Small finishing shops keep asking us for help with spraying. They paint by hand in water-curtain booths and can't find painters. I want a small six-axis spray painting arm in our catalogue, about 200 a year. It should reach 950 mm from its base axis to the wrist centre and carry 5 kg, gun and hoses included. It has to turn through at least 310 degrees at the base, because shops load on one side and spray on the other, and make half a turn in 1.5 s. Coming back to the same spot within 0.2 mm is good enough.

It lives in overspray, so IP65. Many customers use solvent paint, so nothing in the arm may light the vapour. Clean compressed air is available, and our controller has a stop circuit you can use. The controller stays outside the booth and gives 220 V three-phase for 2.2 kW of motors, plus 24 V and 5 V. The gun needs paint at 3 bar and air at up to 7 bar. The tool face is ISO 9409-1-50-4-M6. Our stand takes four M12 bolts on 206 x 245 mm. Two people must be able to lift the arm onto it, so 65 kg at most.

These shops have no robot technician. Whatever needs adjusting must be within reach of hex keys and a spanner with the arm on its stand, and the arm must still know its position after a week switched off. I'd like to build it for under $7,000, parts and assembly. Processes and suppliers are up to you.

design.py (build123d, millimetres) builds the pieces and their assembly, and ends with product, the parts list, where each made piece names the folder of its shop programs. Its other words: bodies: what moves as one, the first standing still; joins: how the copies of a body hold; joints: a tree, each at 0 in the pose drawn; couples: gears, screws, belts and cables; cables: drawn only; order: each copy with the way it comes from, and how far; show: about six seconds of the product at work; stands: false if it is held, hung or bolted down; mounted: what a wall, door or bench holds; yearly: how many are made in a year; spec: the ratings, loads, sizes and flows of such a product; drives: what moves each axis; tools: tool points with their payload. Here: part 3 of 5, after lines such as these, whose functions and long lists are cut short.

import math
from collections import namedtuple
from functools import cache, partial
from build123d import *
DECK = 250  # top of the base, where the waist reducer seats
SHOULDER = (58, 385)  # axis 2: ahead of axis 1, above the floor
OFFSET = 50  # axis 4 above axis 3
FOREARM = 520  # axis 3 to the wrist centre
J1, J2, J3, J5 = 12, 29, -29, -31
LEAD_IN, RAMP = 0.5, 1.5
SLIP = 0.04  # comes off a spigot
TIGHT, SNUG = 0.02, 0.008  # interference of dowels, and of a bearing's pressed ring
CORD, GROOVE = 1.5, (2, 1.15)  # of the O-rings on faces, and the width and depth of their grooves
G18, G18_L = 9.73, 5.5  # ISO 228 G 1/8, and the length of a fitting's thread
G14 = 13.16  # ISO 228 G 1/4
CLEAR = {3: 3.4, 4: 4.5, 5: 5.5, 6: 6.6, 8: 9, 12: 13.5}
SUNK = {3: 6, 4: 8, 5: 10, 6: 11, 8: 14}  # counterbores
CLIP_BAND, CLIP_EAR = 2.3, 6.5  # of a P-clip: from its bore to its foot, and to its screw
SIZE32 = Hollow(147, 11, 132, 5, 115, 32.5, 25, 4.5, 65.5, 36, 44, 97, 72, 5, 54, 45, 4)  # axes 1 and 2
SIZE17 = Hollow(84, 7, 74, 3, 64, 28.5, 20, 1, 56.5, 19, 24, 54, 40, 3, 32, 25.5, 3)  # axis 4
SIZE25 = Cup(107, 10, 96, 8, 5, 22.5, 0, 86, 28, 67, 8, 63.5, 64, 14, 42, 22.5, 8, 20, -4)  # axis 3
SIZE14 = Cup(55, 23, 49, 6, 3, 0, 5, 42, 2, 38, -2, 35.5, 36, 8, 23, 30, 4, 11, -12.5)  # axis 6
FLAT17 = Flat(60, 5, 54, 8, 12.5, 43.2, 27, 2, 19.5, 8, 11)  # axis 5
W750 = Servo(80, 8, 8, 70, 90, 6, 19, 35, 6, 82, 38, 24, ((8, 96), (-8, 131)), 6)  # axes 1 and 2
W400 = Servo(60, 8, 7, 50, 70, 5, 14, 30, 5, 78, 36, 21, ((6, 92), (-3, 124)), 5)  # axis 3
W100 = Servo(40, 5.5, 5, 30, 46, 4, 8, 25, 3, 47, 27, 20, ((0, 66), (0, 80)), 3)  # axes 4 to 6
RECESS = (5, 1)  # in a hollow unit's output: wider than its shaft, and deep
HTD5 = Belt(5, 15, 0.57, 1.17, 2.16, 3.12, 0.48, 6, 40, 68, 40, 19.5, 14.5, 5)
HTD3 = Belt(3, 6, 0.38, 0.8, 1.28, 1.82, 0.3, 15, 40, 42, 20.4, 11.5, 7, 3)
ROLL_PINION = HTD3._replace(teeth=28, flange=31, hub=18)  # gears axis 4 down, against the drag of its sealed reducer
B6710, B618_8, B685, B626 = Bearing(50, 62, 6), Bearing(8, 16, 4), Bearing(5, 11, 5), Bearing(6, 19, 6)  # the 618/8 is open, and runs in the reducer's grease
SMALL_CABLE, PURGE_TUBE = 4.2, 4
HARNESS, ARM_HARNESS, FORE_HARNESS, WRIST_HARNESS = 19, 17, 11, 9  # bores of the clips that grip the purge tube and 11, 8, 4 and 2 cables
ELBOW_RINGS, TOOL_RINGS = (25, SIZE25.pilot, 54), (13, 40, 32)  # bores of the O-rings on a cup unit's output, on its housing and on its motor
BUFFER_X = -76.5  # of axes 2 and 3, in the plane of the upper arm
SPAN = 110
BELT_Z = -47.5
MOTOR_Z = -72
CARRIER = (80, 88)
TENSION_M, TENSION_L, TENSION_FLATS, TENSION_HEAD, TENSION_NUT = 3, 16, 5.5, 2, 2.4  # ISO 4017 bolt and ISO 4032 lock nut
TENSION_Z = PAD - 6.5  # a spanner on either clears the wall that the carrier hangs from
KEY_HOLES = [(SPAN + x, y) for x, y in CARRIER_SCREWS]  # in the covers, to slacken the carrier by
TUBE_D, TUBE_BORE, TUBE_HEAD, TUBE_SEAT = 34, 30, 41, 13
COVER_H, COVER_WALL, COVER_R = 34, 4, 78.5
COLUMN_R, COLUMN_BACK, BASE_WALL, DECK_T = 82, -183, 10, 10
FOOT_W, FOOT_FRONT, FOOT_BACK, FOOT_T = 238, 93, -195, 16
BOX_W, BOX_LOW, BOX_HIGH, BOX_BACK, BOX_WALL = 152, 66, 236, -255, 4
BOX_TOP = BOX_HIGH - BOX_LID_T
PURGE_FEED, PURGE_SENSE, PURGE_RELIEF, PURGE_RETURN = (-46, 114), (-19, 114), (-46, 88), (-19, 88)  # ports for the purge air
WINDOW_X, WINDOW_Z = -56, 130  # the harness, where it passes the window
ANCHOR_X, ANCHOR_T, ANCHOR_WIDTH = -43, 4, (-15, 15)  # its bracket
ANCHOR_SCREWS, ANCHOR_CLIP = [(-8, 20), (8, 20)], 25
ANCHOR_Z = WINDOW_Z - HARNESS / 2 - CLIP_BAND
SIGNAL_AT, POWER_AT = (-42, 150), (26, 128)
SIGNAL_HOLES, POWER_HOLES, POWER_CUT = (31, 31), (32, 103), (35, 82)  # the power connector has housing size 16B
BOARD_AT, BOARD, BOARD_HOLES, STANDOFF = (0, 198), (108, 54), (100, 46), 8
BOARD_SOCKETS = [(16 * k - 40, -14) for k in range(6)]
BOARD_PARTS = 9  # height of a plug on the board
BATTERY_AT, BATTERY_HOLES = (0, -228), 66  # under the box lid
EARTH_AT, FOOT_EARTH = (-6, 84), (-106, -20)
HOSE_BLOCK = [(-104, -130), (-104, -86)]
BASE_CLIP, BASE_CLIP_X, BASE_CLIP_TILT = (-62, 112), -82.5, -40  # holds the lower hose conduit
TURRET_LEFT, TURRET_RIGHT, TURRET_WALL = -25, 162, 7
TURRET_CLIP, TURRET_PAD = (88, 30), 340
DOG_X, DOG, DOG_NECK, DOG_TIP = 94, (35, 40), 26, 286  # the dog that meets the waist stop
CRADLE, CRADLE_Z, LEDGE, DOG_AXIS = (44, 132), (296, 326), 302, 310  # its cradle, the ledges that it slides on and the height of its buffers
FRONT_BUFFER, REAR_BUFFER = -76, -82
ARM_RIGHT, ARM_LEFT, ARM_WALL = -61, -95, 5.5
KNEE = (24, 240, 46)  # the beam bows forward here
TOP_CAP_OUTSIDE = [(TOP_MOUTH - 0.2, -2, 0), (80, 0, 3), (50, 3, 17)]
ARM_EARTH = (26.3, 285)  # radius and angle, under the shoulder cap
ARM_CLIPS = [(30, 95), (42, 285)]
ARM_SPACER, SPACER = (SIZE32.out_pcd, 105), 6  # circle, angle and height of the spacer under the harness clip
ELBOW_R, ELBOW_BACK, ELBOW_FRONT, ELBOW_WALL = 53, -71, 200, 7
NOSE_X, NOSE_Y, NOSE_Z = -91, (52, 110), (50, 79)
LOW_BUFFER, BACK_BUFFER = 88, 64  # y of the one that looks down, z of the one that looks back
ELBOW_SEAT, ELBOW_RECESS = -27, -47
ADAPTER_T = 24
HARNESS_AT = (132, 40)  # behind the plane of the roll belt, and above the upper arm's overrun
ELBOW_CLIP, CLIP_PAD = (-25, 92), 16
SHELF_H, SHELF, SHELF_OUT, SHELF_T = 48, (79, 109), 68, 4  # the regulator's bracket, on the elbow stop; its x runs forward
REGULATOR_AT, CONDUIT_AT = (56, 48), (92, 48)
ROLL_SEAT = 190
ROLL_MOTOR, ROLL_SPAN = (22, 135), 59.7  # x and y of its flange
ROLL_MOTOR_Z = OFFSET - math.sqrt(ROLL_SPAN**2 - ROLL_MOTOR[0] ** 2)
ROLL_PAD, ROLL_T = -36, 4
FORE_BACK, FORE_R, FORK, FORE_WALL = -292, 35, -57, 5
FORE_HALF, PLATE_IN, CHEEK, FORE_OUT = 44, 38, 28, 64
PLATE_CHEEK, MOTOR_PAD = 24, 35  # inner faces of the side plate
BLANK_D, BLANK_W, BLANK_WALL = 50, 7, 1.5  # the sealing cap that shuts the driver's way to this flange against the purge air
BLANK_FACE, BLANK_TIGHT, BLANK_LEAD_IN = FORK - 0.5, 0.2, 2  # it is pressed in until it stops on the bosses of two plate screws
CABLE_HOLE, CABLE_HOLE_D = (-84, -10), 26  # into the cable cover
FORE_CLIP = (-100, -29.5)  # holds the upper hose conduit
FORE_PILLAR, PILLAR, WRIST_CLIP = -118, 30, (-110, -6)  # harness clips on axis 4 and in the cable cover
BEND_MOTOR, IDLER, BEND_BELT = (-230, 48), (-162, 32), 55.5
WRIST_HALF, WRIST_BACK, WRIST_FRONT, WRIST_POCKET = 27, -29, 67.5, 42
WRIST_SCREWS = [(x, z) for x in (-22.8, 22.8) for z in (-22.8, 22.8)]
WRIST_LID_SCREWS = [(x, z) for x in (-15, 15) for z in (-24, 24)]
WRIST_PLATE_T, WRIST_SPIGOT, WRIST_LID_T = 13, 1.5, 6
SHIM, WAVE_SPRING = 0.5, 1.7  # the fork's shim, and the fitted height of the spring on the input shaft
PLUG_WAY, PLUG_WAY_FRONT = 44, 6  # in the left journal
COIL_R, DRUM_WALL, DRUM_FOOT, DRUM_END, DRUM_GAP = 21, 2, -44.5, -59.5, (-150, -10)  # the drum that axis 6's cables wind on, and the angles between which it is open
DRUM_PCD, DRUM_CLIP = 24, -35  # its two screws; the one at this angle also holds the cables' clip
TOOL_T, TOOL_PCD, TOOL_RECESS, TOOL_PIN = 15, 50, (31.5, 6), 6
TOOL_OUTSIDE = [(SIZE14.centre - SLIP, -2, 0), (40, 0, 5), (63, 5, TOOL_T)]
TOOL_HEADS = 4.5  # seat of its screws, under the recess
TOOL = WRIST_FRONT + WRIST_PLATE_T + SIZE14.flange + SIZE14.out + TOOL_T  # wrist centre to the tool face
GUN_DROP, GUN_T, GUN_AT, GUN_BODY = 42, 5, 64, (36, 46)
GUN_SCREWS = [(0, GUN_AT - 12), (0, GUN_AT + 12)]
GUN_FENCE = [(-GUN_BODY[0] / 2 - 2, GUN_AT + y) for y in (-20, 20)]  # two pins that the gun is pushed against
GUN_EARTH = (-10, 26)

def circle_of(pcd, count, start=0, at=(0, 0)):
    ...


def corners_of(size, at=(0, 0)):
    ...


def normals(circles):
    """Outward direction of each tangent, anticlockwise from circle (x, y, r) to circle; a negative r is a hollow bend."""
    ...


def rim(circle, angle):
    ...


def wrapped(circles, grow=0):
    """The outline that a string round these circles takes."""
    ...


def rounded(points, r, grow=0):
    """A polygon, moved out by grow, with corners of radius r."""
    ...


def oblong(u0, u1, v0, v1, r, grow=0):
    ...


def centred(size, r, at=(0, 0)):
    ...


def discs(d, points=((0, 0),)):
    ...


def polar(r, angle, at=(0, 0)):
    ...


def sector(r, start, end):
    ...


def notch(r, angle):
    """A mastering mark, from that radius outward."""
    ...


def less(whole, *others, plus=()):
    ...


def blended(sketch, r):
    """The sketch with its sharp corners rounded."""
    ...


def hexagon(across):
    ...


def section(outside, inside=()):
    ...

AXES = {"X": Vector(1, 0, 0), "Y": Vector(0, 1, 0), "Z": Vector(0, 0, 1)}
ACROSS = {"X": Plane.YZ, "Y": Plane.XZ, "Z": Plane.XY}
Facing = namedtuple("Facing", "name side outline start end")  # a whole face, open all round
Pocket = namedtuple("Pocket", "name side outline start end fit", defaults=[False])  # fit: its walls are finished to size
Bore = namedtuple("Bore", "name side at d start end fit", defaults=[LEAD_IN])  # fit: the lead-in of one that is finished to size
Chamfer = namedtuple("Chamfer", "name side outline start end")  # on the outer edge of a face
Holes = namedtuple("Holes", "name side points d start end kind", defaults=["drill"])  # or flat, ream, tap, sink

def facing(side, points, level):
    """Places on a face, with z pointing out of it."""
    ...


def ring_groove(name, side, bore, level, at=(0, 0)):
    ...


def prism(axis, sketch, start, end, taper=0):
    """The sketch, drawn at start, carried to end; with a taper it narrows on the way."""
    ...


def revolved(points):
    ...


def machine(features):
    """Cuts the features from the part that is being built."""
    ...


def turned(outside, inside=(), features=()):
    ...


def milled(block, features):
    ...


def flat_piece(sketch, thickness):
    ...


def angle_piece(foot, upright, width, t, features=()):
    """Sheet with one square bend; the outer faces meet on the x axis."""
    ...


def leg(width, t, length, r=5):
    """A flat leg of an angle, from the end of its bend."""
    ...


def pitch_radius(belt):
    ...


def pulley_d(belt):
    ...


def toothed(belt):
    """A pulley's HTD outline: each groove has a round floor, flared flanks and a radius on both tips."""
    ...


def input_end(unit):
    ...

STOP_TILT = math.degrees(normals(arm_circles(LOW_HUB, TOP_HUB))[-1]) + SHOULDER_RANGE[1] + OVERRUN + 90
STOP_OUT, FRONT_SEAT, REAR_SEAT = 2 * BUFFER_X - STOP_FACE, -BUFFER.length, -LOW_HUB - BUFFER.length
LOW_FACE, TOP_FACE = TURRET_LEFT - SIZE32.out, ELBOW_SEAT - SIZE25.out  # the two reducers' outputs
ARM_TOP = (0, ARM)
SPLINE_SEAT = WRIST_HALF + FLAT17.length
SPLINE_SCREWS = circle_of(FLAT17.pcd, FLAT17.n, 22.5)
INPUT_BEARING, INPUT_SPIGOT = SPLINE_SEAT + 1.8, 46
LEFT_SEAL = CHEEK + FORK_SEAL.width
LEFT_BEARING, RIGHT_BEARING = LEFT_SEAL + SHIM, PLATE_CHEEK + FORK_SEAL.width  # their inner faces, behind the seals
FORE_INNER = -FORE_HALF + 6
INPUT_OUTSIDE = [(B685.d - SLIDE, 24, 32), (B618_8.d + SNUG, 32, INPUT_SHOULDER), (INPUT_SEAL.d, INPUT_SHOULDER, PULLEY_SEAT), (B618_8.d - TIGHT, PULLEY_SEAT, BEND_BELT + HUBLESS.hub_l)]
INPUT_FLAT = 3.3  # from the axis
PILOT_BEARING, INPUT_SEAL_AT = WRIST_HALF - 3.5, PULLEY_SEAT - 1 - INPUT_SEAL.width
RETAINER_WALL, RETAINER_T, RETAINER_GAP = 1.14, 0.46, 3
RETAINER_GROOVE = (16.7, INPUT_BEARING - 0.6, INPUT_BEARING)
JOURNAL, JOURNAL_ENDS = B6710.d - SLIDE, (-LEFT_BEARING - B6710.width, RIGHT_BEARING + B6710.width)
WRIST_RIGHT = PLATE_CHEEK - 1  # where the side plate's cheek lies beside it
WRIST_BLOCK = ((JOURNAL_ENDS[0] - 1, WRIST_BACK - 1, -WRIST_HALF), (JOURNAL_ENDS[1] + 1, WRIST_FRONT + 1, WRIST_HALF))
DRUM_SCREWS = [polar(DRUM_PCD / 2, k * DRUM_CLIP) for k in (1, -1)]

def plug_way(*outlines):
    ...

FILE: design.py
def make_cable_drum():
    """Printed. It turns with the left journal, whose bearing and shim its foot shuts in; inside it the cables lie still."""
    outer, inner = 2 * COIL_R - SMALL_CABLE, 2 * (COIL_R - DRUM_WALL) - SMALL_CABLE
    with BuildPart() as drum:
        add(prism("X", discs(B6710.d + 3.5), JOURNAL_ENDS[0], DRUM_FOOT))
        add(prism("X", discs(B6710.od - 6), DRUM_FOOT + 2.5, DRUM_FOOT))
        add(prism("X", blended(less(discs(outer), discs(inner), sector(COIL_R, *DRUM_GAP)), 0.8), DRUM_FOOT, DRUM_END))
        machine([Pocket("way for the cables", "-X", plug_way(discs(inner - 1), sector(COIL_R + 4, DRUM_GAP[0] + 5, DRUM_GAP[1])), DRUM_FOOT, JOURNAL_ENDS[0]),
                 Holes("screws", "-X", DRUM_SCREWS, CLEAR[4], DRUM_FOOT, JOURNAL_ENDS[0], "flat")])
    return drum.part


def wrist_features():
    whole, journal = oblong(WRIST_BACK, WRIST_FRONT, -WRIST_HALF, WRIST_HALF, 14, 24), discs(JOURNAL)
    room, middle, ends = centred((WRIST_POCKET, WRIST_POCKET), 6.2), (WRIST_BACK + WRIST_FRONT) / 2, oblong(*JOURNAL_ENDS, -WRIST_HALF, WRIST_HALF, 1, 3)
    sides = [f for side, s, end in zip(("-X", "+X"), (-1, 1), JOURNAL_ENDS) for f in (
        Facing("journal end", side, oblong(WRIST_BACK, WRIST_FRONT, -WRIST_HALF, WRIST_HALF, 1, 3), end + s, end),
        Pocket("journal", side, less(whole, journal), end, s * WRIST_HALF),
        Chamfer("journal", side, journal, end, end - s * LEAD_IN))]
    return [*sides,
            Pocket("room for the cheek", "+X", less(discs(2 * FORE_R + 2), journal, plus=[oblong(WRIST_BACK - 12, 0, -FORE_R - 1, FORE_R + 1, 6)]), WRIST_HALF, WRIST_RIGHT),
            Pocket("mastering notch", "+X", notch(FORE_R - 2, 0), WRIST_HALF, WRIST_HALF - 1),
            Bore("room for the flexspline", "+X", (0, 0), 45.5, JOURNAL_ENDS[1], WRIST_HALF),
            Bore("input bearing", "+X", (0, 0), B685.od - SNUG, WRIST_HALF, PILOT_BEARING),
            Holes("relief", "+X", [(0, 0)], 8.5, PILOT_BEARING, PILOT_BEARING - 0.5, "flat"),
            Holes("flexspline screws", "+X", circle_of(FLAT17.boss_pcd, FLAT17.boss_n), 4, WRIST_HALF, WRIST_POCKET / 2 - 1.5, "tap"),
            Pocket("way for the plugs", "-X", plug_way(discs(PLUG_WAY)), JOURNAL_ENDS[0], 1 - WRIST_POCKET / 2),
            Holes("drum screws", "-X", DRUM_SCREWS, 4, JOURNAL_ENDS[0], JOURNAL_ENDS[0] + 12, "tap"),
            *(f for side, s, end, screws in (("+Y", 1, WRIST_FRONT, WRIST_SCREWS), ("-Y", -1, WRIST_BACK, WRIST_LID_SCREWS)) for f in (
                Facing("end", side, ends, end + s, end),
                Pocket("motor room", side, room, end, middle - s * 0.5),
                Holes("screws", side, screws, 3, end, end - s * 10, "tap")))]


def make_wrist_body():
    return milled(WRIST_BLOCK, wrist_features())


WRIST_PLATE_BLOCK = ((-WRIST_HALF, -WRIST_HALF, -WRIST_SPIGOT - 1), (WRIST_HALF, WRIST_HALF, WRIST_PLATE_T + 2.5))

def wrist_plate_features():
    whole, face, top = centred((84, 84), 7), centred((58, 58), 1), WRIST_PLATE_T + 1.5
    return [Facing("motor face", "-Z", face, -WRIST_SPIGOT - 1, -WRIST_SPIGOT),
            Pocket("spigot", "-Z", less(whole, centred((WRIST_POCKET - 0.1,) * 2, 6.4)), -WRIST_SPIGOT, 0),
            Holes("motor screws", "-Z", circle_of(W100.pcd, 4, 45), 4, -WRIST_SPIGOT, 8.5 - WRIST_SPIGOT, "tap"),
            ring_groove("groove for the motor's O-ring", "-Z", TOOL_RINGS[2], -WRIST_SPIGOT),
            Holes("screws", "-Z", WRIST_SCREWS, CLEAR[3], 0, WRIST_PLATE_T + 3),
            Facing("pilot end", "+Z", face, top + 1, top),
            Pocket("reducer face", "+Z", less(whole, discs(SIZE14.pilot - SLIP)), top, WRIST_PLATE_T),
            ring_groove("groove for the reducer's O-ring", "+Z", TOOL_RINGS[1], WRIST_PLATE_T),
            Bore("motor pilot", "+Z", (0, 0), W100.pilot, top, -WRIST_SPIGOT - 0.5),
            Pocket("mastering notch", "+Z", notch(WRIST_HALF - 1.5, -90), WRIST_PLATE_T, WRIST_PLATE_T - 5),
            Holes("reducer screws", "+Z", circle_of(SIZE14.pcd, SIZE14.n), 3, WRIST_PLATE_T, -1, "tap")]


def make_wrist_motor_flange():
    return milled(WRIST_PLATE_BLOCK, wrist_plate_features())


def wrist_lid_flat():
    return oblong(-WRIST_HALF, WRIST_RIGHT, -WRIST_HALF - 1, WRIST_HALF + 1, 1)


def wrist_lid_features():
    return [Holes("screws", "+Z", WRIST_LID_SCREWS, CLEAR[3], WRIST_LID_T, -0.5)]


def make_wrist_lid():
    with BuildPart() as lid:
        extrude(wrist_lid_flat(), WRIST_LID_T, dir=(0, 0, 1))
        machine(wrist_lid_features())
    return lid.part


def tool_flange_features():
    screws, floor = circle_of(SIZE14.out_pcd, SIZE14.n, SIZE14.out_start), TOOL_T - TOOL_RECESS[1]
    return [Bore("centring recess", "+Z", (0, 0), TOOL_RECESS[0], TOOL_T, floor),
            Holes("screw heads", "+Z", screws, 7.5, floor, TOOL_HEADS, "flat"), Holes("screws", "+Z", screws, CLEAR[4], TOOL_HEADS, -0.5),
            Holes("tool screws", "+Z", circle_of(TOOL_PCD, 4, 45), 6, TOOL_T, 3, "tap"), Holes("pin hole", "+Z", [polar(TOOL_PCD / 2, -90)], TOOL_PIN + TIGHT, TOOL_T, 4.5, "ream"),
            Pocket("mastering notch", "-Z", notch(30, -90), TOOL_OUTSIDE[2][1], TOOL_T - 5), ring_groove("groove for the O-ring", "-Z", TOOL_RINGS[0], 0)]


def make_tool_flange():
    return turned(TOOL_OUTSIDE, (), tool_flange_features())


GUN_WIDTH = (-28, 28)
GUN_FLANGE_SCREWS, GUN_PIN = circle_of(TOOL_PCD, 4, 45, (0, GUN_DROP)), (0, GUN_DROP + TOOL_PCD / 2)
GUN_SPIGOT_OUTSIDE = [(TOOL_RECESS[0] - TIGHT, -5, 0), (12.05, 0, GUN_T)]


def gun_bracket_legs():
    return (less(leg(GUN_WIDTH, GUN_T, GUN_AT + 27, 6), discs(CLEAR[5], GUN_SCREWS)), less(leg(GUN_WIDTH, GUN_T, GUN_DROP + 34, 14), discs(CLEAR[6], GUN_FLANGE_SCREWS)))


def gun_bracket_features():
    return [Holes("spigot", "-Y", [(0, GUN_DROP)], 12, 0, GUN_T + 1, "ream"), Holes("clocking pin", "-Y", [GUN_PIN], TOOL_PIN - TIGHT, 0, GUN_T + 1, "ream"),
            Holes("fence pins", "-Z", GUN_FENCE, 4 - TIGHT, 0, GUN_T + 1, "ream"), Holes("earth screw", "-Z", [GUN_EARTH], 5, 0, GUN_T + 1.6, "tap")]


def make_gun_bracket():
    return angle_piece(*gun_bracket_legs(), GUN_WIDTH, GUN_T, gun_bracket_features())


def make_gun_spigot():
    return turned(GUN_SPIGOT_OUTSIDE)


# ================================================================ bought: screws, with the head's seat on z = 0
HEADS = {3: (5.5, 2.5), 4: (7, 3), 5: (8.5, 4), 6: (10, 5), 8: (13, 6)}  # ISO 4762: head and key
BUTTONS = {3: (5.7, 1.65, 2), 4: (7.6, 2.2, 2.5)}  # ISO 7380: head, its height, key


def screw_shape(m, length, head, key, socket):
    top = head[-1][1]
    with BuildPart() as screw:
        add(revolved([(0, -length), (0.38 * m, -length), (m / 2, 0.12 * m - length), *head, (0, top)]))
        add(prism("Z", hexagon(key), top, top - socket), mode=Mode.SUBTRACT)
    return screw.part


@cache
def make_cap_screw(m, length):
    head, key = HEADS[m]
    return screw_shape(m, length, [(m / 2, 0), (head / 2, 0), (head / 2, 0.9 * m), (head / 2 - 0.1 * m, m)], key, 0.55 * m)


@cache
def make_button_screw(m, length):
    head, high, key = BUTTONS[m]
    return screw_shape(m, length, [(m / 2, 0), (head / 2, 0), (head / 2, 0.15 * high), (0.4 * head, 0.55 * high), (0.22 * head, high)], key, 0.7 * high)


def make_countersunk_screw(m, length):
    return screw_shape(m, length, [(m / 2, -0.62 * m), (1.12 * m, 0)], {3: 2, 4: 2.5, 8: 5}[m], 0.45 * m)


def make_set_screw(m, length):
    return screw_shape(m, length, [(m / 2, 0)], m / 2, 2)


def make_hexagon_bolt(m, length, across, high):
    with BuildPart() as bolt:
        add(revolved([(0, -length), (0.38 * m, -length), (m / 2, 0.12 * m - length), (m / 2, 0), (0, 0)]))
        extrude(hexagon(across), high)
    return bolt.part


def make_nut(m, across, high):
    return flat_piece(less(hexagon(across), discs(m)), high)


def make_dowel(d, length):
    return turned([(d, 0, length)])


def make_standoff(m, across, high, thread):
    with BuildPart() as standoff:
        add(make_hexagon_bolt(m, 6, across, high))
        machine([Holes("thread", "+Z", [(0, 0)], m, high, high - thread, "flat")])
    return standoff.part


def make_spacer():
    return flat_piece(less(discs(8), discs(4.3)), SPACER)


# ================================================================ bought: buffers, standing on z = 0; the stud's plate is moulded in
def make_buffer_stud(buffer):
    return turned([(buffer.m, -buffer.stud, 0), (buffer.d - 6, 0, 2)])


def make_buffer(buffer):
    with BuildPart() as body:
        extrude(discs(buffer.d), buffer.length)
        fillet(body.edges().sort_by(Axis.Z)[-1], 2)
        extrude(discs(buffer.d - 6), 2, mode=Mode.SUBTRACT)
    return body.part


# ================================================================ bought: bearings and seals, standing on z = 0
def race(bearing):
    return bearing.d + (bearing.od - bearing.d) / 3


def make_fork_shim():
    return flat_piece(less(discs(race(B6710)), discs(B6710.d + 0.1)), SHIM)


def make_wave_spring():
    """Crest to crest, and 0.2 higher than its room; its waves are left off"""
    return flat_piece(less(discs(B685.d + 2), discs(B685.d + 0.6)), WAVE_SPRING + 0.2)


def make_retaining_ring():
    """A single turn, as it lies in its groove."""
    d = RETAINER_GROOVE[0]
    return flat_piece(less(discs(d), discs(d - 2 * RETAINER_WALL), oblong(0, d, -RETAINER_GAP / 2, RETAINER_GAP / 2, 1)), RETAINER_T)


def make_o_ring(bore, cord=CORD):
    with BuildPart() as ring:
        Torus((bore + cord) / 2, cord / 2)
    return ring.part


def make_inner_ring(bearing):
    r, top, w = bearing.d / 2, race(bearing) / 2 - 0.05, bearing.width
    return revolved([(r + 0.3, 0), (top, 0), (top, w), (r + 0.3, w), (r, w - 0.3), (r, 0.3)])


def make_outer_ring(bearing):
    """With the balls and shields, which stand back from its faces."""
    r, land, out, w = race(bearing) / 2, bearing.od / 2 - (bearing.od - bearing.d) / 7, bearing.od / 2, bearing.width
    return revolved([(r, 0.4), (land, 0.4), (land, 0), (out - 0.3, 0), (out, 0.3), (out, w - 0.3), (out - 0.3, w), (land, w), (land, w - 0.4), (r, w - 0.4)])


def make_shaft_seal(seal):
    """The lip looks toward -z."""
    r, h, w = seal.d / 2, (seal.od - seal.d) / 2, seal.width
    shape = [(0.93, 1), (1, 0.9), (1, 0.1), (0.93, 0), (0.74, 0), (0.74, 0.72), (0.3, 0.72), (0.3, 0.05), (0.2, 0.05), (0, 0.28), (0.18, 0.72), (0.2, 1)]
    return revolved([(r + a * h, b * w) for a, b in shape])


# ================================================================ bought: strain wave reducers, the output toward +z
GAP = 0.6  # between parts of a unit that turn in each other, on the diameter


def make_hollow_housing(unit):
    return turned([(unit.body, -unit.depth, 0), (unit.od, 0, unit.flange), (unit.body, unit.flange, unit.out - unit.proud)],
                  [(unit.shaft + GAP, -unit.depth, 2), (unit.out_d + GAP, 2, unit.out - unit.proud)],
                  [Holes("screws", "+Z", circle_of(unit.pcd, 12), CLEAR[unit.m], unit.flange, 0, "flat")])


def make_hollow_output(unit):
    return turned([(unit.out_d, 2.3, unit.out)], [(unit.shaft + GAP, 2.3, unit.out)],
                  [Bore("recess", "+Z", (0, 0), unit.shaft + RECESS[0], unit.out, unit.out - RECESS[1], 0),
                   Holes("threads", "+Z", circle_of(unit.out_pcd, 12), unit.out_m, unit.out, unit.out - 1.5 * unit.out_m, "flat")])


def make_hollow_input(unit):
    low, step = input_end(unit), -unit.depth - 0.4
    return turned([(unit.in_d, low, step), (unit.shaft, step, unit.out + 1)], [(unit.bore, low, unit.out + 1)],
                  [Holes("threads", "-Z", circle_of(unit.in_pcd, 6), unit.in_m, low, low + 4.5, "flat")])


def make_cup_housing(unit):
    """Circular spline and crossed roller bearing. A pilot of negative length is a recess."""
    back, screws = -unit.flange, circle_of(unit.pcd, unit.n, unit.start)
    outside = [(unit.pilot, back - unit.pilot_l, back), (unit.od, back, 0), (unit.body, 0, unit.out - 2)]
    step = min(back, unit.shaft_end - 6) if unit.pilot_l > 0 else back - unit.pilot_l
    inside = [(unit.teeth - 8 if unit.pilot_l > 0 else unit.pilot, back - max(unit.pilot_l, 0), step), (unit.out_d + GAP, step, unit.out - 2)]
    heads = [Holes("screw heads", "+Z", screws, SUNK[unit.m] + 0.6, 0, -unit.sunk, "flat")] if unit.sunk else []
    return turned([s for s in outside if s[2] > s[1]], inside, [*heads, Holes("screws", "+Z", screws, CLEAR[unit.m], 0, back, "flat")])


def make_cup_output(unit):
    """Output flange with the flexspline."""
    rim, floor = unit.shaft_end - 5.5, unit.out - unit.out_l
    return turned([(unit.teeth, rim, floor), (unit.out_d, floor, unit.out)], [(unit.teeth - 1.4, rim, floor), (unit.centre, floor, unit.out)],
                  [Holes("threads", "+Z", circle_of(unit.out_pcd, unit.n, unit.out_start), unit.out_m, unit.out, unit.out - 1.5 * unit.out_m, "flat")])


def key_top(motor):
    return motor.shaft / 2 + round(0.4 * motor.key, 1) + 0.1 * (motor.key > 5)


def keyed_bore(motor):
    with BuildSketch() as sketch:
        Circle(motor.shaft / 2)
        Rectangle(key_top(motor) + 0.2, motor.key, align=(Align.MIN, Align.CENTER))
    return sketch.sketch


def make_wave_generator(unit, motor):
    end = unit.shaft_end
    return turned([(motor.shaft + 10, end - 13, end - 5), (unit.teeth - 1.4 - GAP, end - 5, end + 3)], [(CLEAR[motor.end_m], end - 13, end + 3)],
                  [Pocket("shaft", "-Z", keyed_bore(motor), end - 13, end)])


def make_circular_spline():
    """This and the next two lie along z from the wrist centre."""
    return turned([(FLAT17.od, SPLINE_SEAT - FLAT17.width, SPLINE_SEAT)], [(FLAT17.teeth + GAP, SPLINE_SEAT - FLAT17.width, SPLINE_SEAT)],
                  [Holes("threads", "+Z", SPLINE_SCREWS, 3, SPLINE_SEAT, SPLINE_SEAT - FLAT17.width, "flat")])


def make_flexspline():
    boss, floor, r = WRIST_HALF + FLAT17.boss_l, WRIST_HALF + 1, FLAT17.teeth / 2
    with BuildPart() as cup:
        add(revolved([(FLAT17.bore / 2, WRIST_HALF), (FLAT17.boss / 2, WRIST_HALF), (FLAT17.boss / 2, floor), (r, floor), (r, SPLINE_SEAT), (r - 0.6, SPLINE_SEAT),
                      (r - 0.6, floor + 0.6), (FLAT17.boss / 2, floor + 0.6), (FLAT17.boss / 2, boss), (FLAT17.bore / 2, boss)]))
        machine([Holes("screws", "+Z", circle_of(FLAT17.boss_pcd, FLAT17.boss_n), CLEAR[4], boss, WRIST_HALF, "flat")])
    return cup.part


def make_flat_wave_generator():
    """A wave spring between its hub and the pilot bearing holds the input shaft against the other bearing."""
    hub, step, top = PILOT_BEARING + B685.width + WAVE_SPRING, INPUT_OUTSIDE[0][2], SPLINE_SEAT - 0.3
    return turned([(10.5, hub, step + 2), (FLAT17.teeth - 1.2 - GAP, step + 2, top), (10.5, top, INPUT_BEARING)], (),
                  [Bore("hub", "+Z", (0, 0), B685.d + 0.2, top, hub, 0), Bore("collar", "+Z", (0, 0), B618_8.d + 0.2, INPUT_BEARING, top, 0),
                   Pocket("bore with a flat", "+Z", less(discs(B618_8.d - TIGHT), oblong(INPUT_FLAT, 9, -9, 9, 1)), top, step - 0.3)])


# ================================================================ bought: servo motors, the flange's face on z = 0, the sockets toward +x
MOTOR_PILOT = 2.5
SOCKETS, SOCKET_DEPTH, PLUG = ((8, 9), (5.5, 11)), 4, (10, 12, 8)  # power and encoder: neither plug enters the other's socket
END_THREAD = 12


def motor_section(motor):
    with BuildSketch() as sketch:
        Rectangle(motor.frame, motor.frame)
        Circle(motor.pcd / 2, mode=Mode.INTERSECT)
        add(discs(HEADS[motor.m][0] + 2, circle_of(motor.pcd, 4, 45)), mode=Mode.SUBTRACT)
    return sketch.sketch


def socket_outline(k, grow=0):
    """One corner is cut, as its key."""
    a, b = SOCKETS[k][0] / 2, SOCKETS[k][1] / 2
    return rounded([(-a, -b), (a, -b), (a, b - 2.5), (a - 2.5, b), (-a, b)], 0.5, grow)


def socket_at(motor, k):
    return Plane((motor.frame / 2, motor.sockets[k][0], -motor.sockets[k][1]), x_dir=(0, 0, 1), z_dir=(1, 0, 0)).location


def make_stator(motor):
    with BuildPart() as case:
        add(prism("Z", motor_section(motor), 0, -motor.case))
        add(prism("Z", less(centred((motor.frame, motor.frame), motor.corner), discs(CLEAR[motor.m], circle_of(motor.pcd, 4, 45))), 0, -motor.flange))
        extrude(discs(motor.pilot), MOTOR_PILOT)
        machine([Bore("shaft", "+Z", (0, 0), motor.shaft + 0.1, MOTOR_PILOT, -motor.case, 0),
                 Bore("air gap", "+Z", (0, 0), motor.frame / 2 + 1, -12, 10 - motor.case, 0)])
    return case.part


def make_rotor(motor):
    """Shaft with its key, magnets, brake disc and code disc."""
    brake, code = -motor.case - motor.brake + 4, -motor.case - motor.brake - 6
    steps = [(0.45 * motor.frame, code - 1, code), (motor.shaft, code, brake), (0.55 * motor.frame, brake, brake + 3), (motor.shaft, brake + 3, 11 - motor.case),
             (motor.frame / 2, 11 - motor.case, -13), (motor.shaft, -13, motor.shaft_l)]
    with BuildPart() as rotor:
        revolve(section(steps), Axis.Z)
        with Locations((0, 0, MOTOR_PILOT + 2)):
            Box(key_top(motor), motor.key, motor.shaft_l - MOTOR_PILOT - 3, align=(Align.MIN, Align.CENTER, Align.MIN))
        machine([Holes("thread", "+Z", [(0, 0)], motor.end_m, motor.shaft_l, motor.shaft_l - END_THREAD, "flat")])
    return rotor.part


def motor_end(motor, k, top, bottom, rooms):
    with BuildPart() as end:
        add(prism("Z", motor_section(motor), top, bottom))
        machine([Bore("room", "+Z", (0, 0), d, high, low, 0) for d, high, low in rooms])
        with Locations(socket_at(motor, k)):
            add(prism("Z", socket_outline(k), 0, -SOCKET_DEPTH), mode=Mode.SUBTRACT)
    return end.part


def make_brake(motor):
    low = -motor.case - motor.brake
    return motor_end(motor, 0, -motor.case, low, [(motor.shaft + 1, -motor.case, low), (0.6 * motor.frame, low + 7.3, low + 3.7)])


def make_encoder(motor):
    top = -motor.case - motor.brake
    return motor_end(motor, 1, top, top - motor.encoder, [(0.6 * motor.frame, top, top - motor.encoder + 3)])


def make_plug(k, angled):
    """Its cable leaves along x if it is angled, else along z."""
    with BuildPart() as plug:
        add(prism("Z", socket_outline(k, TIGHT), 0, -SOCKET_DEPTH))
        extrude(centred(PLUG[:2], 2), PLUG[2])
        if angled:
            add(prism("X", discs(7, [(0, PLUG[2] / 2)]), 0, PLUG[0]))
    return plug.part


# ================================================================ bought: belts and motor pulleys, the belt's middle on z = 0
def set_screw_top(belt):
    """On the hub, or under the teeth of a pulley that has none."""
    return belt.hub / 2 or INPUT_FLAT + 10


def make_flanged_pulley(belt, bore):
    face = belt.width / 2 + 0.5
    with BuildPart() as pulley:
        add(prism("Z", toothed(belt), -face, face))
        for side in (-1, 1):
            add(prism("Z", discs(belt.flange), side * face, side * (face + 1)))
        if belt.hub:
            add(prism("Z", discs(belt.hub), -face, -belt.hub_l))
        machine([Pocket("bore", "+Z", bore, face + 1, -belt.hub_l), Holes("set screw", "+X", [(0, -belt.set_at)], belt.set_m, pulley_d(belt) / 2, 0, "flat")])
    return pulley.part


def belt_line(circles):
    """The pitch line as (length, place(s) -> (x, y, outward angle)) for each arc and run."""
    ways, parts = normals(circles), []
    for k, circle in enumerate(circles):
        sweep = (ways[k] - ways[k - 1]) % math.tau - math.tau * (circle[2] < 0)
        a, b = rim(circle, ways[k]), rim(circles[(k + 1) % len(circles)], ways[k])
        parts.append((sweep * circle[2], lambda s, c=circle, w=ways[k - 1]: (*rim(c, w + s / c[2]), w + s / c[2])))
        parts.append((math.dist(a, b), lambda s, a=a, w=ways[k]: (a[0] - s * math.sin(w), a[1] + s * math.cos(w), w)))
    return parts


def belt_length(belt, circles):
    return belt.pitch * round(sum(length for length, _ in belt_line(circles)) / belt.pitch)


def belt_teeth(belt, circles):
    """(x, y, outward angle) of each tooth; the first lies in a groove of the first pulley."""
    parts = belt_line(circles)
    whole, count = sum(length for length, _ in parts), belt_length(belt, circles) // belt.pitch
    first = -normals(circles)[-1] % (math.tau / belt.teeth) * pitch_radius(belt)
    for k in range(count):
        s = (first + k * whole / count) % whole
        for length, place in parts:
            if s <= length:
                yield place(s)
                break
            s -= length


def make_belt(belt, circles):
    tip = belt.land + 0.86 * belt.depth
    tooth = [(-0.44 * belt.groove, belt.land), (-0.23 * belt.groove, tip), (0.23 * belt.groove, tip), (0.44 * belt.groove, belt.land)]
    with BuildSketch() as loop:
        add(wrapped(circles, belt.back))
        Polygon(*[(x - u * math.sin(a) - h * math.cos(a), y + u * math.cos(a) - h * math.sin(a)) for x, y, a in belt_teeth(belt, circles) for u, h in tooth], align=None, mode=Mode.SUBTRACT)
    return prism("Z", loop.sketch, -belt.width / 2, belt.width / 2)


def pulley_phase(belt, circles, k, teeth):
    """Degrees that pulley k is turned by, to take the belt's teeth."""
    x, y, r = circles[k]
    return next(math.degrees(a) % (360 / teeth) for u, v, a in belt_teeth(belt, circles) if abs(math.dist((u, v), (x, y)) - r) < 1e-6)


MAIN_BELT = [(0, 0, pitch_radius(HTD5)), (SPAN, 0, pitch_radius(HTD5))]
ROLL_BELT = [(0, 0, pitch_radius(HTD3)), (ROLL_MOTOR[0], OFFSET - ROLL_MOTOR_Z, pitch_radius(ROLL_PINION))]
WRIST_BELT = [(0, 0, pitch_radius(HTD3)), (*IDLER, -B626.od / 2 - HTD3.back), (*BEND_MOTOR, pitch_radius(HTD3))]
ROLL_BELT_AT = 15.5  # from its motor's flange


# ================================================================ bought: fittings, with the face they seat on at z = 0
FITTING_H, GLAND_H, GLAND_THREAD = 17, 28, 9
KNEE_AT = Pos(0, 0, 14) * Rot(0, 45, 0)  # of the angled conduit fitting
CONDUIT, TUBE = 21, 6
CLIP_T = 1.8
SWIVEL_H, SWIVEL_L, SWIVEL_DOWN = 15, 20, 15  # of the angled push-in fittings, and the degrees that they point down by
REGULATOR, REGULATOR_PORTS = 32, (("-Y", -1, 23), ("+X", 1, 10))
GUN_L, GUN_PORTS = 44, [(GUN_AT - 10, 33), (GUN_AT + 10, 13)]
GUN_TIP = GUN_AT + GUN_L / 2 + 26
BLOCK, BLOCK_PORTS, SUPPLY_Z, BLOCK_HEADS = (18, 88, 28), (-33, -11, 11, 33), 14, 23
CELL, HOLDER = (14.3, 50.3), (17, 57, 13)  # AA
INSERT = 12  # connectors reach so far into the box


def make_push_in_fitting():
    with BuildPart() as fitting:
        add(turned([(G18, -G18_L, 0), (12, 0, FITTING_H - 3), (9, FITTING_H - 3, FITTING_H - 1.5), (12, FITTING_H - 1.5, FITTING_H)]))
        extrude(hexagon(13), 8)
        machine([Holes("tube", "+Z", [(0, 0)], TUBE, FITTING_H, 3, "flat"), Holes("passage", "+Z", [(0, 0)], 4, 3, -G18_L, "flat")])
    return fitting.part


def make_purge_feed_fitting():
    """A push-in fitting with a second socket behind its thread."""
    with BuildPart() as fitting:
        add(make_push_in_fitting())
        add(turned([(8, -INSERT - 4, -G18_L)], [(PURGE_TUBE, -INSERT - 4, -G18_L)]))
    return fitting.part


def make_purge_return_fitting():
    with BuildPart() as fitting:
        add(turned([(G14, -6.5, 0), (16, 0, 19), (13, 19, 20.5), (16, 20.5, 22)]))
        extrude(hexagon(17), 9)
        machine([Holes("tube", "+Z", [(0, 0)], 10, 22, 4, "flat"), Holes("passage", "+Z", [(0, 0)], 8, 4, -6.5, "flat")])
    return fitting.part


def make_angled_push_in_fitting():
    """Its body swivels on the threaded part; the tube leaves along x."""
    with BuildPart() as fitting:
        add(turned([(G18, -G18_L, 0), (10, 0, SWIVEL_H + 6.5)]))
        extrude(hexagon(13), 6)
        add(prism("X", discs(11.5, [(0, SWIVEL_H)]), -3, SWIVEL_L))
        machine([Holes("tube", "+X", [(0, SWIVEL_H)], TUBE, SWIVEL_L, 6, "flat"), Holes("passage", "+X", [(0, SWIVEL_H)], 3.6, 6, 0, "flat"),
                 Holes("passage", "-Z", [(0, 0)], 4, -G18_L, SWIVEL_H + 2.5, "flat")])
    return fitting.part


def make_conduit_fitting():
    with BuildPart() as fitting:
        add(turned([(25, -GLAND_THREAD, 0), (28, 0, GLAND_H)]))
        extrude(hexagon(30), 7)
        machine([Bore("conduit", "+Z", (0, 0), CONDUIT + 0.4, GLAND_H, 10), Bore("passage", "-Z", (0, 0), 19.5, -GLAND_THREAD, 10)])
    return fitting.part


def make_angled_conduit_fitting():
    with BuildPart() as fitting:
        add(turned([(25, -GLAND_THREAD, 0), (26, 0, KNEE_AT.position.Z)]))
        extrude(hexagon(30), 5)
        with Locations(KNEE_AT):
            Sphere(13.5)
            add(turned([(26, 0, GLAND_H - 4)]))
            Sphere(10.2, mode=Mode.SUBTRACT)
            add(turned([(19.5, 0, 8), (CONDUIT + 0.4, 8, GLAND_H)]), mode=Mode.SUBTRACT)
        machine([Bore("passage", "-Z", (0, 0), 19.5, -GLAND_THREAD, KNEE_AT.position.Z)])
    return fitting.part


def clip_centre(d):
    return -d / 2 - CLIP_EAR, d / 2 + CLIP_BAND


def make_p_clip(d):
    """The screw is on the z axis, what it holds runs along y beside it."""
    with BuildPart() as clip:
        add(prism("Y", discs(d + 2 * CLIP_BAND - 0.4, [clip_centre(d)]), -6, 6))
        extrude(less(oblong(clip_centre(d)[0] - 3, 6, -6, 6, 3), discs(CLEAR[4])), CLIP_T)
        add(prism("Y", discs(d, [clip_centre(d)]), -7, 7), mode=Mode.SUBTRACT)
    return clip.part


def make_purge_valve():
    with BuildPart() as valve:
        add(turned([(G18, -G18_L, 0), (12, 0, 15)]))
        extrude(hexagon(13), 5)
        machine([Holes("passage", "-Z", [(0, 0)], 5, -G18_L, 7, "flat"), Holes("outlets", "+X", [(0, 11)], 4, 6, -6, "flat")])
    return valve.part


def make_blanking_plug():
    return turned([(BLANK_D + BLANK_TIGHT, -BLANK_W, 0)], (), [Bore("hollow", "-Z", (0, 0), BLANK_D - 2 * BLANK_WALL, -BLANK_W, -BLANK_WALL, 0)])


def make_paint_regulator():
    with BuildPart() as regulator:
        add(turned([(12, -10, 0), (REGULATOR - 6, 0, REGULATOR + 3), (14, REGULATOR + 3, REGULATOR + 7)]))
        extrude(centred((REGULATOR, REGULATOR), 8), REGULATOR)
        machine([Holes("port", side, [(0, z)], G18, s * REGULATOR / 2, s * (REGULATOR / 2 - 8), "flat") for side, s, z in REGULATOR_PORTS])
    return regulator.part


def make_spray_gun():
    """In the bracket's coordinates, less its thickness."""
    (wide, high), rear, front = GUN_BODY, GUN_AT - GUN_L / 2, GUN_AT + GUN_L / 2
    with BuildPart() as gun:
        add(prism("Y", centred(GUN_BODY, 4, (0, high / 2)), rear, front))
        with Locations(Plane((0, 0, high / 2), x_dir=(1, 0, 0), z_dir=(0, 1, 0))):
            add(turned([(18, rear - 34, rear - 25), (10, rear - 25, rear - 22), (wide - 2, rear - 22, rear + 1)]))  # needle stop and piston
            add(turned([(24, front - 1, front + 4), (32, front + 4, front + 15), (22, front + 15, front + 18), (3, front + 18, front + 20)]))  # air cap
        add(prism("Y", discs(7, [(0, high / 2 - 9), (0, high / 2 + 9)]), front + 14, GUN_TIP))  # its horns
        machine([*(Holes("ports", side, GUN_PORTS, G18, s * wide / 2, s * (wide / 2 - 8), "flat") for side, s in (("+X", 1), ("-X", -1))),
                 Holes("threads", "-Z", GUN_SCREWS, 5, 0, 9, "flat"),
                 Holes("paint way", "-X", GUN_PORTS[:1], 4, -wide / 2, 2, "flat"), Holes("paint way", "+Z", [(0, GUN_PORTS[0][0])], 4, GUN_PORTS[0][1], high / 2 - 2, "flat"),
                 Holes("paint way", "+Y", [(0, high / 2)], 4, front + 14, GUN_PORTS[0][0], "flat"), Holes("nozzle", "+Y", [(0, high / 2)], 1.2, front + 20, front, "flat")])
    return gun.part


def make_hose_block():
    """Four separate ways, each from a port on top to one on the left."""
    ports, supply = [(0, y) for y in BLOCK_PORTS], [(y, SUPPLY_Z) for y in BLOCK_PORTS]
    screws = [(0, k * (HOSE_BLOCK[1][1] - HOSE_BLOCK[0][1]) / 2) for k in (-1, 1)]
    with BuildPart() as block:
        extrude(centred(BLOCK[:2], 2), BLOCK[2])
        machine([Holes("ports", "+Z", ports, G18, BLOCK[2], BLOCK[2] - 6.5, "flat"), Holes("ways", "+Z", ports, 4, BLOCK[2], SUPPLY_Z - 2, "flat"),
                 Holes("supply ports", "-X", supply, G18, -BLOCK[0] / 2, -2.5, "flat"), Holes("ways", "-X", supply, 4, -2.5, 1, "flat"),
                 Holes("screw heads", "+Z", screws, SUNK[4], BLOCK[2], BLOCK_HEADS, "flat"), Holes("screws", "+Z", screws, CLEAR[4], BLOCK_HEADS, 0, "flat")])
    return block.part


def make_signal_connector():
    with BuildPart() as connector:
        add(turned([(29.6, -INSERT, 0), (30, 0, 12), (35, 12, 30), (28, 30, 36)]))
        extrude(less(centred((39, 39), 4), discs(CLEAR[3], corners_of(SIGNAL_HOLES))), 3)
        machine([Bore("shell", "+Z", (0, 0), 24, 36, 22), Holes("contacts", "+Z", circle_of(18, 14) + circle_of(9.5, 8) + [(0, 0)], 1.6, 22, 16, "flat")])
    return connector.part


def make_power_connector():
    with BuildPart() as connector:
        extrude(less(centred((43, POWER_HOLES[1] + 10), 5), discs(CLEAR[4], corners_of(POWER_HOLES))), 4)
        extrude(centred((43, POWER_HOLES[1] - 10), 6), 29)
        add(prism("Z", centred((POWER_CUT[0] - 2, POWER_CUT[1] - 2), 4), 0, -INSERT))
        add(prism("X", discs(7, [(-22, 17), (22, 17)]), -26, 26))  # pins for the locking levers
        machine([Pocket("hood", "+Z", centred((36, POWER_CUT[1] + 4), 3), 29, 20),
                 Holes("contacts", "+Z", [(7 * (i - 1.5), 7 * (j - 4.5)) for i in range(4) for j in range(10)], 2.5, 20, 12, "flat")])
    return connector.part


def make_battery_holder():
    with BuildPart() as holder:
        extrude(less(centred((10, BATTERY_HOLES + 9), 4), discs(CLEAR[3], [(0, k * BATTERY_HOLES / 2) for k in (-1, 1)])), 2)
        extrude(centred(HOLDER[:2], 1), HOLDER[2])
        add(prism("Y", discs(CELL[0], [(0, CELL[0] / 2 + 2)]), -CELL[1] / 2, CELL[1] / 2), mode=Mode.SUBTRACT)
        add(prism("Z", centred((CELL[0] - 0.8, CELL[1]), 0.1), CELL[0] / 2 + 2, HOLDER[2]), mode=Mode.SUBTRACT)
    return holder.part


def make_cell():
    return turned([(CELL[0], 0, CELL[1] - 1.2), (5, CELL[1] - 1.2, CELL[1])])


def make_angled_ring_terminal():
    with BuildPart() as terminal:
        extrude(less(discs(10), discs(5.3), plus=[oblong(3, 8.5, -2, 2, 0.5)]), 0.8)
        add(prism("Z", discs(4.5, [(7.5, 0)]), 0, 13))
    return terminal.part


def make_ring_terminal():
    with BuildPart() as terminal:
        extrude(less(discs(10), discs(5.3), plus=[oblong(0, 10, -2, 2, 0.5)]), 0.8)
        add(prism("X", discs(4.5, [(0, 2.4)]), 8, 19))
    return terminal.part


# ================================================================ places
LEFT, RIGHT, BACK, AHEAD, DOWN, UP = (-1, 0, 0), (1, 0, 0), (0, -1, 0), (0, 1, 0), (0, 0, -1), (0, 0, 1)
OVER = Rot(180, 0, 0)


def frame(origin, z, x):
    return Plane(origin, x_dir=x, z_dir=z).location


def laid(axis, level):
    """For a piece that is drawn across that axis."""
    return Pos(AXES[axis] * level) * ACROSS[axis].location


BASE_AT = Location()
TURRET_AT = Rot(0, 0, J1)
ARM_AT = TURRET_AT * Pos(0, *SHOULDER) * Rot(J2, 0, 0)
ELBOW_AT = ARM_AT * Pos(0, *ARM_TOP) * Rot(J3, 0, 0)
FORE_AT = ELBOW_AT * Pos(0, FOREARM, OFFSET)
WRIST_AT = FORE_AT * Rot(J5, 0, 0)

DRIVE1 = frame((0, 0, DECK), UP, BACK)
DRIVE2 = TURRET_AT * frame((TURRET_LEFT, *SHOULDER), LEFT, BACK)
DRIVE3 = ELBOW_AT * frame((ELBOW_SEAT, 0, 0), LEFT, UP)
DRIVE4 = ELBOW_AT * frame((0, ROLL_SEAT, OFFSET), AHEAD, RIGHT)
DRIVE5 = FORE_AT * laid("X", 0)
DRIVE6 = WRIST_AT * frame((0, WRIST_FRONT + WRIST_PLATE_T + SIZE14.flange, 0), AHEAD, RIGHT)
OUT1 = TURRET_AT * DRIVE1
OUT2 = ARM_AT * frame((TURRET_LEFT, 0, 0), LEFT, BACK)
OUT3 = ARM_AT * frame((ELBOW_SEAT, *ARM_TOP), LEFT, UP)
OUT5 = WRIST_AT * laid("X", 0)
MAIN_DRIVES, MAIN_OUTPUTS = (DRIVE1, DRIVE2), (OUT1, OUT2)
CARRIERS = [drive * Pos(SPAN, 0, 0) for drive in MAIN_DRIVES]
MAIN_INPUTS = [drive * Pos(0, 0, input_end(SIZE32)) * OVER for drive in MAIN_DRIVES]
ROLL_INPUT = DRIVE4 * Pos(0, 0, input_end(SIZE17)) * OVER
MOTOR1, MOTOR2 = MAIN_MOTORS = [carrier * Pos(0, 0, MOTOR_Z) * Rot(0, 0, 180) for carrier in CARRIERS]
MOTOR3 = DRIVE3 * Pos(0, 0, -SIZE25.flange - ADAPTER_T)
MOTOR4 = ELBOW_AT * frame((*ROLL_MOTOR, ROLL_MOTOR_Z), AHEAD, UP)
MOTOR5 = DRIVE5 * Pos(*BEND_MOTOR, MOTOR_PAD) * Rot(0, 0, -90)
MOTOR6 = WRIST_AT * frame((0, WRIST_FRONT - WRIST_SPIGOT, 0), AHEAD, LEFT)
ROTOR4 = MOTOR4 * Rot(0, 0, pulley_phase(HTD3, ROLL_BELT, 1, ROLL_PINION.teeth))
ROTOR5 = MOTOR5 * Rot(0, 0, pulley_phase(HTD3, WRIST_BELT, 2, HTD3.teeth))
SMALL_MOTORS, SMALL_ROTORS = (MOTOR4, MOTOR5, MOTOR6), (ROTOR4, ROTOR5, MOTOR6)
MAIN_PULLEYS = [motor * Pos(0, 0, BELT_Z - MOTOR_Z) for motor in MAIN_MOTORS]
PINION_AT, MOTOR5_PULLEY, BEND_PULLEY = ROTOR4 * Pos(0, 0, ROLL_BELT_AT), ROTOR5 * Pos(0, 0, BEND_BELT - MOTOR_PAD), DRIVE5 * Pos(0, 0, BEND_BELT)
MOTORS = list(zip((MOTOR1, MOTOR2, MOTOR3, *SMALL_MOTORS), (W750, W750, W400, W100, W100, W100)))
POWER_PLUGS, ENCODER_PLUGS = PLUGS = [[at * socket_at(motor, k) for at, motor in MOTORS] for k in (0, 1)]
TENSIONERS = [carrier * frame((-CARRIER[0] / 2, 0, TENSION_Z), LEFT, AHEAD) for carrier in CARRIERS]
TENSION_OUT = SPAN - CARRIER[0] / 2 - SIZE32.body / 2 - TENSION_HEAD  # the bolt's head then bears on the reducer
NOSE_AT = DRIVE4 * Pos(0, 0, SIZE17.flange)
ROLL_SHAFT_AT = DRIVE4 * Pos(0, 0, SIZE17.out)
ROLL_BRACKET_AT = ELBOW_AT * frame((0, ROLL_MOTOR[1] + ROLL_T, ROLL_PAD), UP, LEFT)
LOW_CAP_AT = ARM_AT * frame((ARM_LEFT, 0, 0), LEFT, BACK)
TOP_CAP_AT = ARM_AT * frame((ARM_LEFT, *ARM_TOP), LEFT, BACK)
SHELF_AT = ELBOW_AT * frame((NOSE_X, 0, SHELF_H), UP, AHEAD)
REGULATOR_ON = SHELF_AT * frame((*REGULATOR_AT, SHELF_T), UP, LEFT)
STOP_AT = TURRET_AT * Pos(0, *SHOULDER) * Rot(STOP_TILT, 0, 0)
DOG_BUFFERS = [TURRET_AT * frame((DOG_X, k * DOG[1] / 2, DOG_AXIS), (0, k, 0), UP) for k in (-1, 1)]
BUFFERS = [STOP_AT * frame((BUFFER_X, FRONT_SEAT, FRONT_BUFFER), AHEAD, UP), STOP_AT * Pos(BUFFER_X, REAR_BUFFER, REAR_SEAT),
           ELBOW_AT * Pos(BUFFER_X, LOW_BUFFER, NOSE_Z[0]) * OVER, ELBOW_AT * frame((BUFFER_X, NOSE_Y[0], BACK_BUFFER), BACK, UP)]
IDLER_AT = DRIVE5 * Pos(*IDLER, FORE_HALF)
TOOL_AT = DRIVE6 * Pos(0, 0, SIZE14.out)
GUN_BRACKET_AT = WRIST_AT * Pos(0, TOOL, -GUN_DROP)

GUN_ON = GUN_BRACKET_AT * Pos(0, 0, GUN_T)
BLOCK_AT = Pos(HOSE_BLOCK[0][0], (HOSE_BLOCK[0][1] + HOSE_BLOCK[1][1]) / 2, FOOT_T)
BOARD_ON = laid("Y", COLUMN_BACK - STANDOFF) * Pos(*BOARD_AT)
HOLDER_AT = frame((*BATTERY_AT, BOX_TOP), DOWN, AHEAD)
EARTH_ON = laid("Y", COLUMN_BACK) * Pos(*EARTH_AT)
FOOT_EARTH_ON, GUN_EARTH_ON = frame((*FOOT_EARTH, FOOT_T), UP, BACK), GUN_BRACKET_AT * frame((*GUN_EARTH, 0), DOWN, BACK)
ARM_EARTH_ON = ARM_AT * Rot(ARM_EARTH[1], 0, 0) * frame((LOW_FACE - TUBE_SEAT, ARM_EARTH[0], 0), LEFT, AHEAD)
ANCHOR_AT = frame((ANCHOR_X, COLUMN_BACK - ANCHOR_T, ANCHOR_Z), DOWN, LEFT)
HARNESS_CLIP = Pos(WINDOW_X - clip_centre(HARNESS)[0], COLUMN_BACK - ANCHOR_T + ANCHOR_CLIP, ANCHOR_Z)
SPACERS = [TURRET_AT * frame((*TURRET_CLIP, TURRET_PAD), UP, AHEAD), ARM_AT * frame((LOW_FACE - TUBE_SEAT, *polar(ARM_SPACER[0] / 2, ARM_SPACER[1])), LEFT, BACK)]
TURRET_CLIP_ON, ARM_CLIP_ON = (at * Pos(0, 0, SPACER) for at in SPACERS)
ELBOW_CLIP_ON = ELBOW_AT * frame((*ELBOW_CLIP, CLIP_PAD), UP, LEFT)
PILLAR_AT = FORE_AT * frame((FORE_INNER, FORE_PILLAR, clip_centre(FORE_HARNESS)[0]), RIGHT, DOWN)
FORE_CLIP_ON, WRIST_CLIP_ON = PILLAR_AT * Pos(0, 0, PILLAR), FORE_AT * frame((-FORE_HALF, *WRIST_CLIP), LEFT, UP)
DRUM_CLIP_ON = WRIST_AT * Rot(DRUM_CLIP, 0, 0) * frame((DRUM_FOOT, DRUM_PCD / 2, 0), LEFT, BACK)
FORK_SEALS = [DRIVE5 * Pos(0, 0, -LEFT_SEAL), DRIVE5 * Pos(0, 0, RIGHT_BEARING) * OVER]
FORK_BEARINGS = [DRIVE5 * Pos(0, 0, x) for x in (JOURNAL_ENDS[0], RIGHT_BEARING)]
KEY_PLUGS = [drive * Pos(x, y, COVER_H) for drive in MAIN_DRIVES for x, y in KEY_HOLES] + [ARM_AT * frame((ARM_RIGHT - 3, *ARM_TOP), LEFT, UP)]
SIGNAL_ON, POWER_ON = (laid("Y", BOX_BACK) * Pos(*at) for at in (SIGNAL_AT, POWER_AT))
CONDUIT_FITTINGS = [TOP_CAP_AT * Pos(0, 0, TOP_CAP_OUTSIDE[2][2]), ELBOW_AT * frame((-ELBOW_R, *HARNESS_AT), LEFT, AHEAD)]
HOSE_FITTING = SHELF_AT * Pos(*CONDUIT_AT, SHELF_T)
CLIPS = [*(ARM_AT * frame((ARM_LEFT + 1, *at), LEFT, AHEAD) for at in ARM_CLIPS), FORE_AT * frame((-FORE_OUT, *FORE_CLIP), LEFT, BACK),
         frame((BASE_CLIP_X, *BASE_CLIP), LEFT, DOWN) * Rot(0, 0, BASE_CLIP_TILT)]
FEED_AT, SENSE_AT, VALVE_AT, RETURN_AT = facing("-Y", (PURGE_FEED, PURGE_SENSE, PURGE_RELIEF, PURGE_RETURN), BOX_BACK)
BLOCK_FITTINGS = [BLOCK_AT * Pos(0, y, BLOCK[2]) for y in BLOCK_PORTS]
SUPPLY_FITTINGS = [BLOCK_AT * frame((-BLOCK[0] / 2, y, SUPPLY_Z), LEFT, UP) for y in BLOCK_PORTS]
REGULATOR_FITTINGS = [REGULATOR_ON * facing(side, [(0, z)], s * REGULATOR / 2)[0] for side, s, z in REGULATOR_PORTS]
GUN_FITTINGS = [GUN_ON * Pos(s * GUN_BODY[0] / 2, *port) * Rot(SWIVEL_DOWN, 0, 0) * frame((0, 0, 0), (s, 0, 0), BACK) for s in (-1, 1) for port in GUN_PORTS]


def on(place, side, points, level):
    return [place * p for p in facing(side, points, level)]


def in_groove(place, level, way):
    """For an O-ring whose groove runs from that face along way."""
    return place * Pos(0, 0, level + way * GROOVE[1] / 2)


def motor_screws(place, motor):
    return on(place, "-Z", circle_of(motor.pcd, 4, 45), -motor.flange)


def set_screw_at(pulley, belt):
    return pulley * frame((set_screw_top(belt), 0, -belt.set_at), RIGHT, UP)


# ================================================================ cables and hoses
Stop = namedtuple("Stop", "body at way")


def point(place, at=(0, 0, 0)):
    return (place * Pos(*at)).position


def heading(place, way=UP):
    return point(place, way) - place.position


def digits(vector):
    return [round(v, 4) for v in vector]


def corners(body, place, *points):
    return [(body, point(place, p)) for p in points]


def bent(r, corner_list):
    """Stops along straight runs from corner to corner, with bends of radius r."""
    ways = [(b[1] - a[1]).normalized() for a, b in zip(corner_list, corner_list[1:])]
    stops = [Stop(*corner_list[0], ways[0])]
    for (body, at), before, after in zip(corner_list[1:], ways, ways[1:]):
        turn = math.radians(before.get_angle(after))
        if turn < 0.01:
            stops.append(Stop(body, at, after))
            continue
        inward, steps = (after - before * before.dot(after)).normalized(), math.ceil(turn / 0.8)
        centre = at - before * (r * math.tan(turn / 2)) + inward * r
        for a in (turn * k / steps for k in range(steps + 1)):
            stops.append(Stop(body, centre + (before * math.sin(a) - inward * math.cos(a)) * r, before * math.cos(a) + inward * math.sin(a)))
    return joined(stops, [Stop(*corner_list[-1], ways[-1])])


def joined(*runs):
    stops = [stop for run in runs for stop in run]
    return [stop for before, stop in zip([None, *stops], stops) if not before or (stop.at - before.at).length > 3 or stop is stops[-1] and (stop.at - before.at).length > 0.1]


def lane(stops, radius, angle):
    """One cable's place in a bundle that follows these stops."""
    side, out = Plane((0, 0, 0), z_dir=stops[0].way).x_dir, []
    for before, stop in zip([stops[0], *stops], stops):
        side = side - (before.way + stop.way) * (side.dot(stop.way) / (1 + before.way.dot(stop.way)))
        across = side * math.cos(math.radians(angle)) + stop.way.cross(side) * math.sin(math.radians(angle))
        out.append(Stop(stop.body, stop.at + across * radius, stop.way))
    return out


def led_on(stops, r, straight, corner_list):
    """The stops, carried straight on and then round the corners."""
    last = stops[-1]
    return joined(stops, bent(r, [last[:2], (last.body, last.at + last.way * straight), *corner_list])[1:])


def reverse(stops):
    return [Stop(body, at, -way) for body, at, way in stops[::-1]]


def cable(d, finish, stops):
    return {"d": d, "finish": finish, "through": [[body, digits(at), digits(way)] for body, at, way in stops]}


def in_clip(body, clip, d, *along):
    x, z = clip_centre(d)
    return corners(body, clip, *((x, y, z) for y in along))


on_base, on_turret, on_arm = partial(corners, "base", BASE_AT), partial(corners, "turret", TURRET_AT), partial(corners, "upper arm", ARM_AT)
on_elbow, on_forearm = partial(corners, "elbow", ELBOW_AT), partial(corners, "forearm", FORE_AT)

# The harness runs from the rear box through every joint. A clip grips it on each side of each axis, so that it twists only there and stays clear of the belts
IN_ARM, LOOP_OUT = -79, -222
LOOP = bent(65, corners("upper arm", CONDUIT_FITTINGS[0], (0, 0, 10)) + corners("upper arm", ELBOW_AT, (LOOP_OUT, 0, 0)) + on_elbow((LOOP_OUT, *HARNESS_AT))
            + corners("elbow", CONDUIT_FITTINGS[1], (0, 0, 10)))
TO_WAIST = bent(30, on_base((WINDOW_X, COLUMN_BACK - 8, WINDOW_Z), (WINDOW_X, -118, WINDOW_Z)))
TO_TURRET = lane(led_on(TO_WAIST, 27, 68, on_base((0, 0, WINDOW_Z), (0, 0, 170)) + on_turret((0, 0, 270), (3, 0, 308)) + in_clip("turret", TURRET_CLIP_ON, HARNESS, 18, -7)), 2.2, 180)
TO_ARM = led_on(TO_TURRET, 22, 26, on_turret((121, *SHOULDER), (55, *SHOULDER)) + on_arm((-50, 0, 0)))
TO_ELBOW = joined(led_on(TO_ARM, 20, 30, in_clip("upper arm", ARM_CLIP_ON, ARM_HARNESS, -8, 14) + on_arm((IN_ARM, *KNEE[:2]), (IN_ARM, *ARM_TOP), (-118, *ARM_TOP))), LOOP,
                  bent(22, on_elbow((-ELBOW_R - 4, *HARNESS_AT), (-38, *HARNESS_AT)) + in_clip("elbow", ELBOW_CLIP_ON, ARM_HARNESS, ELBOW_CLIP[1] - HARNESS_AT[0], 7)))
# A loop under the hood and the length of the forearm share axis 4's twist: 620 mm from clip to clip, or 290 degrees a metre
TO_FOREARM = led_on(TO_ELBOW, 20, 13, on_elbow((-22, 42, 72), (-22, -38, 72), (20, -38, 72), (20, 30, 72), (0, 105, OFFSET), (0, 135, OFFSET))
                    + on_forearm((0, FORE_BACK, 0)) + in_clip("forearm", FORE_CLIP_ON, FORE_HARNESS, -7, 7))
TO_COVER = led_on(TO_FOREARM, 18, 27, in_clip("forearm", WRIST_CLIP_ON, WRIST_HARNESS, CABLE_HOLE[0] - WRIST_CLIP[0], -7))
# In the cable cover, axis 6's two cables and the purge tube lie side by side in a loop, which rolls 44 mm as the drum winds them in and out.
# One clip grips them on the forearm, and another on the drum, before they turn in to their plugs
ROLLING_LOOP = -144
POWER, SIGNAL, EARTH = "orange rubber", "green rubber", "yellow plastic"
Lead = namedtuple("Lead", "d lane straight plug between", defaults=[[]])  # its lane in the bundle, how far it runs straight on from there and into its plug, and corners between


def from_box(stops, d, source):
    return reverse(led_on(reverse(stops), 3.1 * d, 29 if d > 5 else 42, source))


def sources(axis):
    """Power with brake cores from the power connector, and the encoder's lead from the board."""
    contact = (6.5 * (axis % 2 * 2 - 1), 9 * (axis - 3.5))
    return corners("base", POWER_ON, (*contact, -INSERT - 23), (*contact, -INSERT)), corners("base", BOARD_ON, (*BOARD_SOCKETS[axis - 1], 42), (*BOARD_SOCKETS[axis - 1], BOARD_PARTS))
